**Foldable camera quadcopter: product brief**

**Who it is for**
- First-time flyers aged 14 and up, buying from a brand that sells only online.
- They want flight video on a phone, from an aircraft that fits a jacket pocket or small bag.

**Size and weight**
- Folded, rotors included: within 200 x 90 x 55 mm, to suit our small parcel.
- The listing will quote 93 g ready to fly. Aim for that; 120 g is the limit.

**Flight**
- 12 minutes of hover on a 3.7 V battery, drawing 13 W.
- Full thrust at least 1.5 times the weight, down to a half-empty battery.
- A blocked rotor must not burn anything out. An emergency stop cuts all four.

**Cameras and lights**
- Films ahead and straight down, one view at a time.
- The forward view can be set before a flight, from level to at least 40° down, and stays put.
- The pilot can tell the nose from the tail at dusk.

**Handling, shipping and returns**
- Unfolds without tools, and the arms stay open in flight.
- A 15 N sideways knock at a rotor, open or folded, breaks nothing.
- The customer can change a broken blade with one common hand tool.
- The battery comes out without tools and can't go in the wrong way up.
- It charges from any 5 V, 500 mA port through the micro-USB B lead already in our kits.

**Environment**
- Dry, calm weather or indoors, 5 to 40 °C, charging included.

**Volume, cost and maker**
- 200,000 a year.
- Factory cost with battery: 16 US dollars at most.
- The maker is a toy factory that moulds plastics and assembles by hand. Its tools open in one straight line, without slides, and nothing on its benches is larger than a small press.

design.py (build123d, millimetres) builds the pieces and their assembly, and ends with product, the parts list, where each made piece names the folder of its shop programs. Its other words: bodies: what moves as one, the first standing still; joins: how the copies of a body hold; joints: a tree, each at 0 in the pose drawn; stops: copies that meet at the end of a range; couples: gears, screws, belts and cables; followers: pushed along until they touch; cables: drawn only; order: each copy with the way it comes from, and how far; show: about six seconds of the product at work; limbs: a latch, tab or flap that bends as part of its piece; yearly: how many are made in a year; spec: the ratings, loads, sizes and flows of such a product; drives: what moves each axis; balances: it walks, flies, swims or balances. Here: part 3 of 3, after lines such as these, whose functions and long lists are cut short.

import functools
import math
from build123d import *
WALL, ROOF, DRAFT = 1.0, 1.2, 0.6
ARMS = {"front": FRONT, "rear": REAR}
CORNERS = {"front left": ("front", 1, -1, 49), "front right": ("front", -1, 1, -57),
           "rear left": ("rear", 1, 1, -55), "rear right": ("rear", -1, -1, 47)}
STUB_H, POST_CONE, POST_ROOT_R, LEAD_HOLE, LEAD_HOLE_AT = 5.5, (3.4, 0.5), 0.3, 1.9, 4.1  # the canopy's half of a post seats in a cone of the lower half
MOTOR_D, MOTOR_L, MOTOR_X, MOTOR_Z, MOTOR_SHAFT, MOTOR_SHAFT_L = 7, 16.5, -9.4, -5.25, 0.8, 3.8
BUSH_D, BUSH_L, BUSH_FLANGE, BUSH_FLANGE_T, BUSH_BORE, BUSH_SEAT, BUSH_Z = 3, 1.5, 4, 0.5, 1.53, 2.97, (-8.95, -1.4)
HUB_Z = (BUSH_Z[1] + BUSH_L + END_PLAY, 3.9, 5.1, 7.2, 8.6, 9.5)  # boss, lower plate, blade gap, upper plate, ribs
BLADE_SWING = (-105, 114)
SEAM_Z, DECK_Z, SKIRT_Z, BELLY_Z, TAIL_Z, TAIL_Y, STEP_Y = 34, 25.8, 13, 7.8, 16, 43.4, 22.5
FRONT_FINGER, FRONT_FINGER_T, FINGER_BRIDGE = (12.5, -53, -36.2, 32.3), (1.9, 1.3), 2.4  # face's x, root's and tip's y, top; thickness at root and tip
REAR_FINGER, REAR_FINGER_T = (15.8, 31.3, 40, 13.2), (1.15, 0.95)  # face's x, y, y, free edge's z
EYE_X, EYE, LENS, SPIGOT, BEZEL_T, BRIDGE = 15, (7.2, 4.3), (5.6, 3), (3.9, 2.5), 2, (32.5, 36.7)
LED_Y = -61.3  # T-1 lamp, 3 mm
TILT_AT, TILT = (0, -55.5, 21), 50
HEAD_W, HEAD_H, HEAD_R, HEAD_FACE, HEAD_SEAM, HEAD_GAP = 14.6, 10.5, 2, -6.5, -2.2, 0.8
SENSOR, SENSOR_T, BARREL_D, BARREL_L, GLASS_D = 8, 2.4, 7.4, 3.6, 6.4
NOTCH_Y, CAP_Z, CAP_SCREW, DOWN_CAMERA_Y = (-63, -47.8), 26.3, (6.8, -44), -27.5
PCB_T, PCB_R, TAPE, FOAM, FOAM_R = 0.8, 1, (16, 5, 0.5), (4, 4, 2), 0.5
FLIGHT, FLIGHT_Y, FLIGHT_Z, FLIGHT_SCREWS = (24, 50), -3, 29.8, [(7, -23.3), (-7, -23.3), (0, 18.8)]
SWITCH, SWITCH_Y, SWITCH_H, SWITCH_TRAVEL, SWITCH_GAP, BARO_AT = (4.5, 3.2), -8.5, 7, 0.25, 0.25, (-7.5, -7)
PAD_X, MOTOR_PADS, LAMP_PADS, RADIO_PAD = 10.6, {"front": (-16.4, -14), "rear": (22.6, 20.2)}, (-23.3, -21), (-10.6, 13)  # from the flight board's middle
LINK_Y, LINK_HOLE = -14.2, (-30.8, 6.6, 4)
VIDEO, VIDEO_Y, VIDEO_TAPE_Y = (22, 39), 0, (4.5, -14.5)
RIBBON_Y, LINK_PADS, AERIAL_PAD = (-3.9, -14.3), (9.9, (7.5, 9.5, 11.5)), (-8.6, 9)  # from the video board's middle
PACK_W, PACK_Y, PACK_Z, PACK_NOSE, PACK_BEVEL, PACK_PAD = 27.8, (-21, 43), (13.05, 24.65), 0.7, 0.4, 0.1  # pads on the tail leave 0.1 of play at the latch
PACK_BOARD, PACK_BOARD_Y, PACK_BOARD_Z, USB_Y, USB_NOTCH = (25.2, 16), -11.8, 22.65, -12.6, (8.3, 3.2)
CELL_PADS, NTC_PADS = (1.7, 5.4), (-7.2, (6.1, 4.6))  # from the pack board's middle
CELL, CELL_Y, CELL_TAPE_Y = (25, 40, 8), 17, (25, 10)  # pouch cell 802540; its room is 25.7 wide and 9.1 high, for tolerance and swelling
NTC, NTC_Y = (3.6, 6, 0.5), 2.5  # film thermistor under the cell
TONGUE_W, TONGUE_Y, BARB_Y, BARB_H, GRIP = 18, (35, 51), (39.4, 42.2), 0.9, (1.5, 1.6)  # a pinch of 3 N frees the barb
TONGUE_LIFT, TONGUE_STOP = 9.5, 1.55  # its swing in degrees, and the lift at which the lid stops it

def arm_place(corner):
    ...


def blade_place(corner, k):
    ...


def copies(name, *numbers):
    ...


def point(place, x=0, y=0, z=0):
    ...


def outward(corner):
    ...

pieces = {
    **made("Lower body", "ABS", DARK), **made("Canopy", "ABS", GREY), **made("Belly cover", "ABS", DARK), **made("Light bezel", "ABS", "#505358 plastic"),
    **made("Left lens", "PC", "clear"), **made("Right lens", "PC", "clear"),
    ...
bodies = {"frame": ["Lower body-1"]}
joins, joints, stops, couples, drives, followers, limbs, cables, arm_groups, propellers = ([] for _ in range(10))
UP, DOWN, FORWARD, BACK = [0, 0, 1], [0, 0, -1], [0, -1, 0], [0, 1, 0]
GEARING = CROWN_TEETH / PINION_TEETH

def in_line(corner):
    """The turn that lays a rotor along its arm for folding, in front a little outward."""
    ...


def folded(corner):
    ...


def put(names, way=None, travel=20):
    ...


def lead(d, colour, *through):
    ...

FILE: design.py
# Supply: VBAT, 3.7 V from the cell through its protection board and the blade connector; 3.5 A in hover, 8.6 A at full thrust, 10.2 A at most.
#   Motors 1 to 4 (1.2 A in hover, 2 A at full thrust, to which the controller trims the duty on a fuller cell): MOSFETs Q1 to Q4 of the flight board, two 0.7 mm leads each through arm and hinge.
#   A standing motor would draw 7.6 A. The controller reads each on its own shunt and amplifier, holds it to 2.4 A by its duty, and stops all four after 0.3 s there.
#   The button latches the switched rail through Q6, which feeds all that follows.
#   Lamps (15 mA each on a full cell, 9 mA at 3.7 V): transistor Q5, two leads each under the canopy.
#   Video board (0.5 A): supply, ground and a data wire from the flight board. Its boost stage and regulator hold 3.3 V from 2.5 V up,
#   and its 2.8 V and 1.5 V rails feed both cameras by their ribbons.
#   3.0 V, 40 mA, from the flight board's regulator: controller, shunt amplifiers, radio, gyro, barometer and button, all on that board.
#   The stop is a radio command that takes the gate drive away; pull-downs hold the gates low in reset.
#   The pack charges from USB, 5 V 0.25 A, while the thermistor under the cell reads 3 to 44 C.
for n, (corner, (kind, side, sense, _)) in enumerate(CORNERS.items(), 1):
    arm, place, front = ARMS[kind], arm_place(corner), kind == "front"
    shell, cover = f"{corner.capitalize()} arm-1", f"{kind.capitalize()} arm cover-{2 - n % 2}"
    can, spindle, pinion, crown, shaft, lower, upper, screw = (f"{name}-{n}" for name in (
        "Motor can", "Motor shaft", "Pinion", "Crown gear", "Rotor shaft", "Lower hub", "Upper hub", "Hub screw"))
    blades = copies("Anticlockwise blade" if sense > 0 else "Clockwise blade", *((1, 2) if front else (3, 4)))
    legs, cover_screws = copies("Leg", n) * front, copies("Cover screw", 2 * n - 1, 2 * n)
    pod_screws = copies("Pod screw", 2 * n - 1, 2 * n)
    link, rotor, motor, fold, detent = (f"{corner} {word}" for word in ("arm", "rotor", "motor", "fold", "detent"))
    bodies |= {link: [shell, cover, can, f"Motor pad-{n}", *legs, *copies("Bush", n, n + 4), *cover_screws, *pod_screws],
               rotor: [shaft, crown, lower, upper, screw], motor: [spindle, pinion], f"{corner} blade 1": blades[:1], f"{corner} blade 2": blades[1:]}
    joins += [[f"Bush-{n}", shell, "press"], [f"Bush-{n + 4}", cover, "press"], [f"Motor pad-{n}", cover, "glue"], [f"Motor pad-{n}", can, "glue"],
              [pinion, spindle, "press"], [crown, shaft, "press"], [lower, shaft, "press"]]
    joints += [
        # a hand lays the propeller along the arm and folds the rear pair first
        {"name": fold, "type": "hinge", "on": "frame", "moves": link, "at": point(place, -arm["length"], 0, -3), "axis": [0, 0, side * (1 if front else -1)],
         "range": [0, abs(arm["fold"])], "holds_by": [detent, shell], "after": {rotor: in_line(corner), **(folded(corner.replace("front", "rear")) if front else {})}},
        {"name": rotor, "type": "hinge", "on": link, "moves": rotor, "at": point(place, z=BUSH_Z[1]), "axis": [0, 0, sense]},
        {"name": motor, "type": "hinge", "on": link, "moves": motor, "at": point(place, MOTOR_X - 2, 0, MOTOR_Z), "axis": outward(corner)},
        # the blades swing freely, and their spin holds them out
        *[{"name": f"{corner} blade {k + 1}", "type": "hinge", "on": rotor, "moves": f"{corner} blade {k + 1}", "at": point(blade_place(corner, k), z=HUB_Z[2] + 1),
           "axis": UP, "range": sorted((sense * BLADE_SWING[0], sense * BLADE_SWING[1])), "holds_by": "load"} for k in (0, 1)]]
    stops += [{"joint": fold, "at": at, "between": [shell, "Lower body-1" if front else "Belly cover-1"]} for at in (0, abs(arm["fold"]))]
    couples.append({"follows": motor, "drive": rotor, "ratio": -sense * GEARING, "between": [pinion, crown]})
    # 0.59 mN m per A at the motor, through 4.36 to 1 at 80 per cent: rated at 1.2 A, peak at the 2.4 A limit. Hover asks 2.2 mN m at 6000 rpm and 2.3 V;
    # a half-empty cell, at 3.1 V under load, gives 7600 rpm and 1.6 times the weight of 102 g.
    drives.append({"joint": rotor, "by": [can, spindle], "rated": 0.0023, "peak": 0.0047, "speed": 45600, "brake": False})
    if front:
        (x1, y0, y1, top), x0 = FRONT_FINGER, FRONT_FINGER[0] - FRONT_FINGER_T[0]
        box, root, axis = [(x0 - 0.3, y0 + 0.9, CAP_Z - 0.2), (x1 + 1.6, y1 + 0.4, top + 0.2)], ((x0 + x1) / 2, y0 + 0.9, CAP_Z + 2), [0, 0, side]
    else:
        (x1, y0, y1, tip), x0 = REAR_FINGER, REAR_FINGER[0] - REAR_FINGER_T[0]
        box, root, axis = [(x0 - 0.3, y0 - 0.3, tip - 0.1), (x1 + 1.4, y1 + 0.3, DECK_Z - WALL - 0.6)], ((x0 + x1) / 2, (y0 + y1) / 2, DECK_Z - WALL - 0.6), [0, side, 0]
    (bx0, *low), (bx1, *high) = box
    limbs.append({"name": detent, "of": "Camera cap-1" if front else "Lower body-1", "box": [[min(side * bx0, side * bx1), *low], [max(side * bx0, side * bx1), *high]],
                  "at": [side * root[0], *root[1:]], "axis": axis, "range": [0, 4 if front else 4.5]})
    followers.append({"joint": detent, "between": [detent, shell], "toward": -1})
    # the motor's leads: along the arm, up beside the knuckle, and in a slack loop to the flight board
    inward, hole = [-v for v in outward(corner)], LEAD_HOLE_AT - arm["length"]
    # The crown gear lies under the pinion, so an anticlockwise rotor takes a clockwise motor (seen on its shaft), which has red and blue leads.
    for k, colour in enumerate(("red", "blue") if sense > 0 else ("white", "black")):
        w, pad = 1 - 2 * k, [side * PAD_X, FLIGHT_Y + MOTOR_PADS[kind][k]]
        loop = ([(19.5, -34.6, 38.6 - 0.8 * k, (-1, 0.7, 0)), (13, -27 + k, 37.4 - 0.8 * k, (-0.5, 1, -0.2))] if front else
                [(23.5, 30.4, 20.8 - 0.8 * k, (-1, -0.6, 0)), (17.6, 29.6 + 0.8 * k, 21 - 0.8 * k, (-1, 0, 0.2)), (14.7, 29.6 + 0.8 * k, 24.6, (-0.3, 0, 1)),
                 (12.4 - 0.8 * k, 27.4, 28.6, (-0.2, -1, 1)), (11.8 - 0.8 * k, 22.6, 33 + k, (-0.1, -1, 0.3))])
        cables.append(lead(0.7, colour, (link, point(place, MOTOR_X - MOTOR_L, 1.8 * side * w, MOTOR_Z), inward),
                           *[(link, point(place, x, y * side * w, z), inward) for x, y, z in ((-31, 2.6, MOTOR_Z), (-49, 2.3, -4.5), (hole + 8, 2.15 if front else 1.6, -5 if front else -2.8))],
                           (link, point(place, hole, 0.42 * side * w, arm["root"][1] - 0.5), UP),
                           *[("frame", [side * x, y, z], [side * d[0], *d[1:]]) for x, y, z, d in loop],
                           ("frame", [*pad, FLIGHT_Z + PCB_T], DOWN)))
    arm_groups += [
        {"group": motor, "steps": [put([can, spindle]), put(pinion, outward(corner), 6)]},
        {"group": f"{corner} gear", "steps": [put(shaft), put(crown, UP, 15)]},
        {"group": f"{corner} cover", "steps": [put(cover), put([f"Bush-{n + 4}", f"Motor pad-{n}"], UP, 5), *[put(leg, outward(corner), 6) for leg in legs]]},
        {"group": link, "steps": [put(shell), put(f"Bush-{n}", DOWN, 12), put(f"@{motor}", DOWN, 12), put(f"@{corner} gear", DOWN, 18), put(f"@{corner} cover", DOWN, 10),
                                  put(cover_screws, DOWN, 8), put(pod_screws, UP, 8), put(lower, UP, 6)]}]
    propellers += [put(blades, UP, 6), put(upper, UP, 4), put(screw, UP, 8)]

for side in (1, -1):
    for k, colour in enumerate(("red", "black")):
        cables.append(lead(0.6, colour, ("frame", [side * EYE_X, LED_Y + 5, SEAM_Z + 1.25 - 2.5 * k], [-0.6 * side, 1, 0]), ("frame", [side * 10, -47, 35.5 - 1.5 * k], BACK),
                           ("frame", [side * (9 - k), -33, 35.5], BACK), ("frame", [side * PAD_X, FLIGHT_Y + LAMP_PADS[k], FLIGHT_Z + PCB_T], DOWN)))
video_top = BELLY_Z + WALL + TAPE[2] + PCB_T
for k, colour in enumerate(("red", "black", "yellow"), -1):
    cables.append(lead(0.6, colour, ("frame", [k, FLIGHT_Y + LINK_Y, FLIGHT_Z + PCB_T + 5.6], UP), ("frame", [k * 0.9, -25, 39], FORWARD), ("frame", [k * 0.8, LINK_HOLE[0], DECK_Z], DOWN),
                       ("frame", [4.4 + k * 0.7, -30.2, 19], [0.5, 0.3, -1]), ("frame", [5.6 + k * 0.7, -26, 15.2], [0, 1, -0.7]), ("frame", [6 + k * 0.7, -22, 12.2], [0.6, 1, -0.3]),
                       *[("frame", [10.1 + k * 0.65, y, 11.7], BACK) for y in (-17.5, 4)], ("frame", [LINK_PADS[0], VIDEO_Y + LINK_PADS[1][1 - k], video_top], [0, 0.6, -1])))
ribbon_mouths, pack_face = [VIDEO_Y + y - 4.5 for y in RIBBON_Y], PACK_BOARD_Z - PCB_T
cables += [
    # the cameras' ribbons are 6 wide, 12.5 at their ends, and given by their thickness
    lead(0.2, "#c8821e", ("camera", point(Pos(*TILT_AT), 0, HEAD_FACE + 0.1 + BARREL_L + SENSOR_T, -1.5), BACK), ("camera", point(Pos(*TILT_AT), 0, 5.4, -1.5), BACK),
         ("frame", [0, -44, 22.5], BACK), ("frame", [0, -35, 19], [0, 1, -0.6]), ("frame", [0, -25, 14.8], [0, 1, -0.3]), ("frame", [0, -20.5, 12.5], [0, 1, -0.1]),
         ("frame", [0, ribbon_mouths[0] - 4, 12.4], BACK), ("frame", [0, ribbon_mouths[0], video_top + 0.6], [0, 1, -0.2])),
    lead(0.2, "#c8821e", ("frame", [0, DOWN_CAMERA_Y + SENSOR / 2, 12.4], BACK), ("frame", [0, ribbon_mouths[1], video_top + 0.6], BACK)),
    lead(0.6, "black", ("frame", [AERIAL_PAD[0], VIDEO_Y + AERIAL_PAD[1], video_top], [0, 1, 0.6]), ("frame", [-10.3, 22, 11.4], BACK), ("frame", [-10.3, 41, 10], BACK)),  # Wi-Fi aerial, open at its end
    lead(0.6, "white", ("frame", [RADIO_PAD[0], FLIGHT_Y + RADIO_PAD[1], FLIGHT_Z + PCB_T], UP), ("frame", [-2.5, 24, 39], BACK), ("frame", [0, 39, 39], BACK)),  # control aerial, open at its end
    *[lead(1, colour, ("battery", [s * CELL_PADS[0], CELL_Y - CELL[1] / 2, 18], FORWARD), ("battery", [s * CELL_PADS[0], PACK_BOARD_Y + CELL_PADS[1], pack_face], UP))
      for s, colour in ((1, "red"), (-1, "black"))],
    *[lead(0.3, "white", ("battery", [s * 0.6, NTC_Y - NTC[1] / 2, PACK_Z[0] + WALL + NTC[2] / 2], FORWARD), ("battery", [2 + s * 0.6, -5.5, 15.5], [0.5, -1, 0.8]),
           ("battery", [-NTC_PADS[0], PACK_BOARD_Y + y, pack_face], UP)) for s, y in zip((1, -1), NTC_PADS[1])],
]

bodies |= {"camera": ["Camera front-1", "Camera back-1", "Camera module-1", "Camera lens-1", "O-ring-1", "O-ring-2"],
           "battery": ["Battery tray-1", "Battery lid-1", "Cell-1", "Thermistor-1", "Pack board-1", "Battery socket-1", "Foam tape-3", "Foam tape-4"], "switch": ["Switch button-1"]}
joins += [
    ["Light bezel-1", "Lower body-1", "glue"], ["Left lens-1", "Light bezel-1", "glue"], ["Right lens-1", "Light bezel-1", "glue"],
    *[[led, "Light bezel-1", "glue"] for led in copies("LED", 1, 2)],
    ["Camera back-1", "Camera front-1", "glue"], ["Camera module-1", "Camera front-1", "glue"], ["Camera module-2", "Belly cover-1", "glue"],
    *[[part, "Flight board-1", "solder"] for part in ("Battery header-1", "Switch case-1", "Video socket-1", "Barometer-1")],
    ["Battery socket-1", "Pack board-1", "solder"], ["Thermistor-1", "Cell-1", "glue"],
    ["Barometer foam-1", "Barometer-1", "glue"],  # the adhesive is a ring that leaves the sensor's port open
    *[[tape, part, "glue"] for tape in copies("Foam tape", 1, 2) for part in ("Belly cover-1", "Video board-1")],
    *[[tape, part, "glue"] for tape in copies("Foam tape", 3, 4) for part in ("Battery tray-1", "Cell-1")],
    ["Battery lid-1", "Battery tray-1", "weld"]]  # by ultrasound, on a bead that melts away, and the seam traps the pack board
joints += [
    {"name": "camera tilt", "type": "hinge", "on": "frame", "moves": "camera", "at": list(TILT_AT), "axis": [1, 0, 0], "range": [0, TILT], "holds_by": ["O-ring-1", "Lower body-1"]},
    {"name": "battery", "type": "slide", "on": "frame", "moves": "battery", "at": [0, CELL_Y, PACK_Z[0]], "axis": BACK, "range": [0, 66], "comes_out": True,
     "holds_by": ["battery latch", "Belly cover-1"], "after": {"battery latch": TONGUE_LIFT}},
    # the canopy's tongue bends 0.5 to press the switch, and the switch's own dome brings it back; the tongue is drawn rigid
    {"name": "switch", "type": "slide", "on": "frame", "moves": "switch", "at": [0, SWITCH_Y, FLIGHT_Z + 3], "axis": DOWN, "range": [0, SWITCH_TRAVEL],
     "holds_by": ["Switch button-1", "Switch case-1"]}]

limbs += [
    {"name": "battery latch", "of": "Battery tray-1", "box": [[-TONGUE_W / 2 - 0.4, TONGUE_Y[0] + 0.2, PACK_Z[0] - GRIP[1] - 0.2], [TONGUE_W / 2 + 0.4, TONGUE_Y[1] + 0.3, PACK_Z[0] + WALL + 0.2]],
     "at": [0, TONGUE_Y[0] + 0.2, PACK_Z[0] + WALL / 2], "axis": [1, 0, 0], "range": [0, TONGUE_LIFT]}]
stops += [{"joint": "camera tilt", "at": 0, "between": ["Camera front-1", "Camera cap-1"]}, {"joint": "camera tilt", "at": TILT, "between": ["Camera back-1", "Camera cap-1"]},
          {"joint": "battery", "at": 0, "between": ["Battery tray-1", "Lower body-1"]}]
spin = lambda turns: {f"{corner} rotor": in_line(corner) + 360 * turns for corner in CORNERS}
folds = lambda kind, share: {f"{kind} {word} fold": share * abs(ARMS[kind]["fold"]) for word in ("left", "right")}

product = {
    "name": "Folding camera quadcopter",
    "yearly": 200000,
    "pieces": pieces, "bodies": bodies, "joins": joins, "joints": joints, "stops": stops, "couples": couples, "drives": drives,
    "limbs": limbs, "followers": followers, "cables": cables,
    "balances": True,
    # Belly and arms go on before the canopy, so that nothing hangs on its leads: these are soldered from above, as on all such toys,
    # and the video plug is pushed home. Set on their posts, the arms lie in the nest until the canopy closes them.
    # The plug is listed with its socket, as one bought unit
    "order": [
        *arm_groups,
        {"group": "camera", "steps": [put("Camera front-1"), put(["Camera module-1", "Camera lens-1"], BACK, 10), put("Camera back-1", BACK, 6),
                                      put("O-ring-1", [1, 0, 0], 4), put("O-ring-2", [-1, 0, 0], 4)]},
        {"group": "lights", "steps": [put("Light bezel-1"), put(["Left lens-1", "Right lens-1"], FORWARD, 10), put(copies("LED", 1, 2), BACK, 8)]},
        {"group": "flight board", "steps": [put("Flight board-1"), put(["Switch case-1", "Switch button-1"], UP, 5), put("Barometer-1", UP, 5),
                                            put(["Video socket-1", "Video plug-1"], UP, 5),
                                            put("Battery header-1", DOWN, 5), put("Barometer foam-1", UP, 5)]},
        {"group": "belly", "steps": [put("Belly cover-1"), put(["Camera module-2", "Camera lens-2"], UP, 10), put(copies("Foam tape", 1, 2), UP, 8), put("Video board-1", UP, 8)]},
        {"group": "pack board", "steps": [put("Pack board-1"), put("Battery socket-1", DOWN, 5)]},
        {"group": "battery", "steps": [put("Battery tray-1"), put(copies("Foam tape", 3, 4) + ["Thermistor-1"], UP, 12), put("Cell-1", UP, 12), put("@pack board", UP, 10), put("Battery lid-1", UP, 14)]},
        put("Lower body-1"), put("@camera", UP, 25), put("Camera cap-1", UP, 15), put(copies("Cap screw", 1, 2), UP, 10), put("@lights", FORWARD, 16),
        put("@belly", DOWN, 12), put(copies("Body screw", 5, 6), DOWN, 14), put("@flight board", UP, 18), put(copies("Board screw", 1, 2, 3), UP, 8),
        *[put(f"@{corner} arm", UP, 45) for corner in CORNERS],
        put("Canopy-1", UP, 35), put(copies("Body screw", 1, 2, 3, 4) + copies("Hinge screw", 1, 2, 3, 4), DOWN, 34),
        *propellers, put("@battery", BACK, 70)],
    "show": [{"light": True, "seconds": 0.3},
             {"move": spin(3), "seconds": 1.2}, {"move": {**spin(8), "camera tilt": TILT}, "seconds": 1.4, "steady": True}, {"move": {**spin(11), "camera tilt": 0}, "seconds": 1.2},
             {"move": folds("rear", 1), "seconds": 0.7}, {"move": folds("front", 1), "seconds": 0.7}, {"move": folds("front", 0), "seconds": 0.6}, {"move": folds("rear", 0), "seconds": 0.6}],
    "spec": {"grams": 93, "volts": 3.7, "watts": 13, "run_hours": 0.2},
}
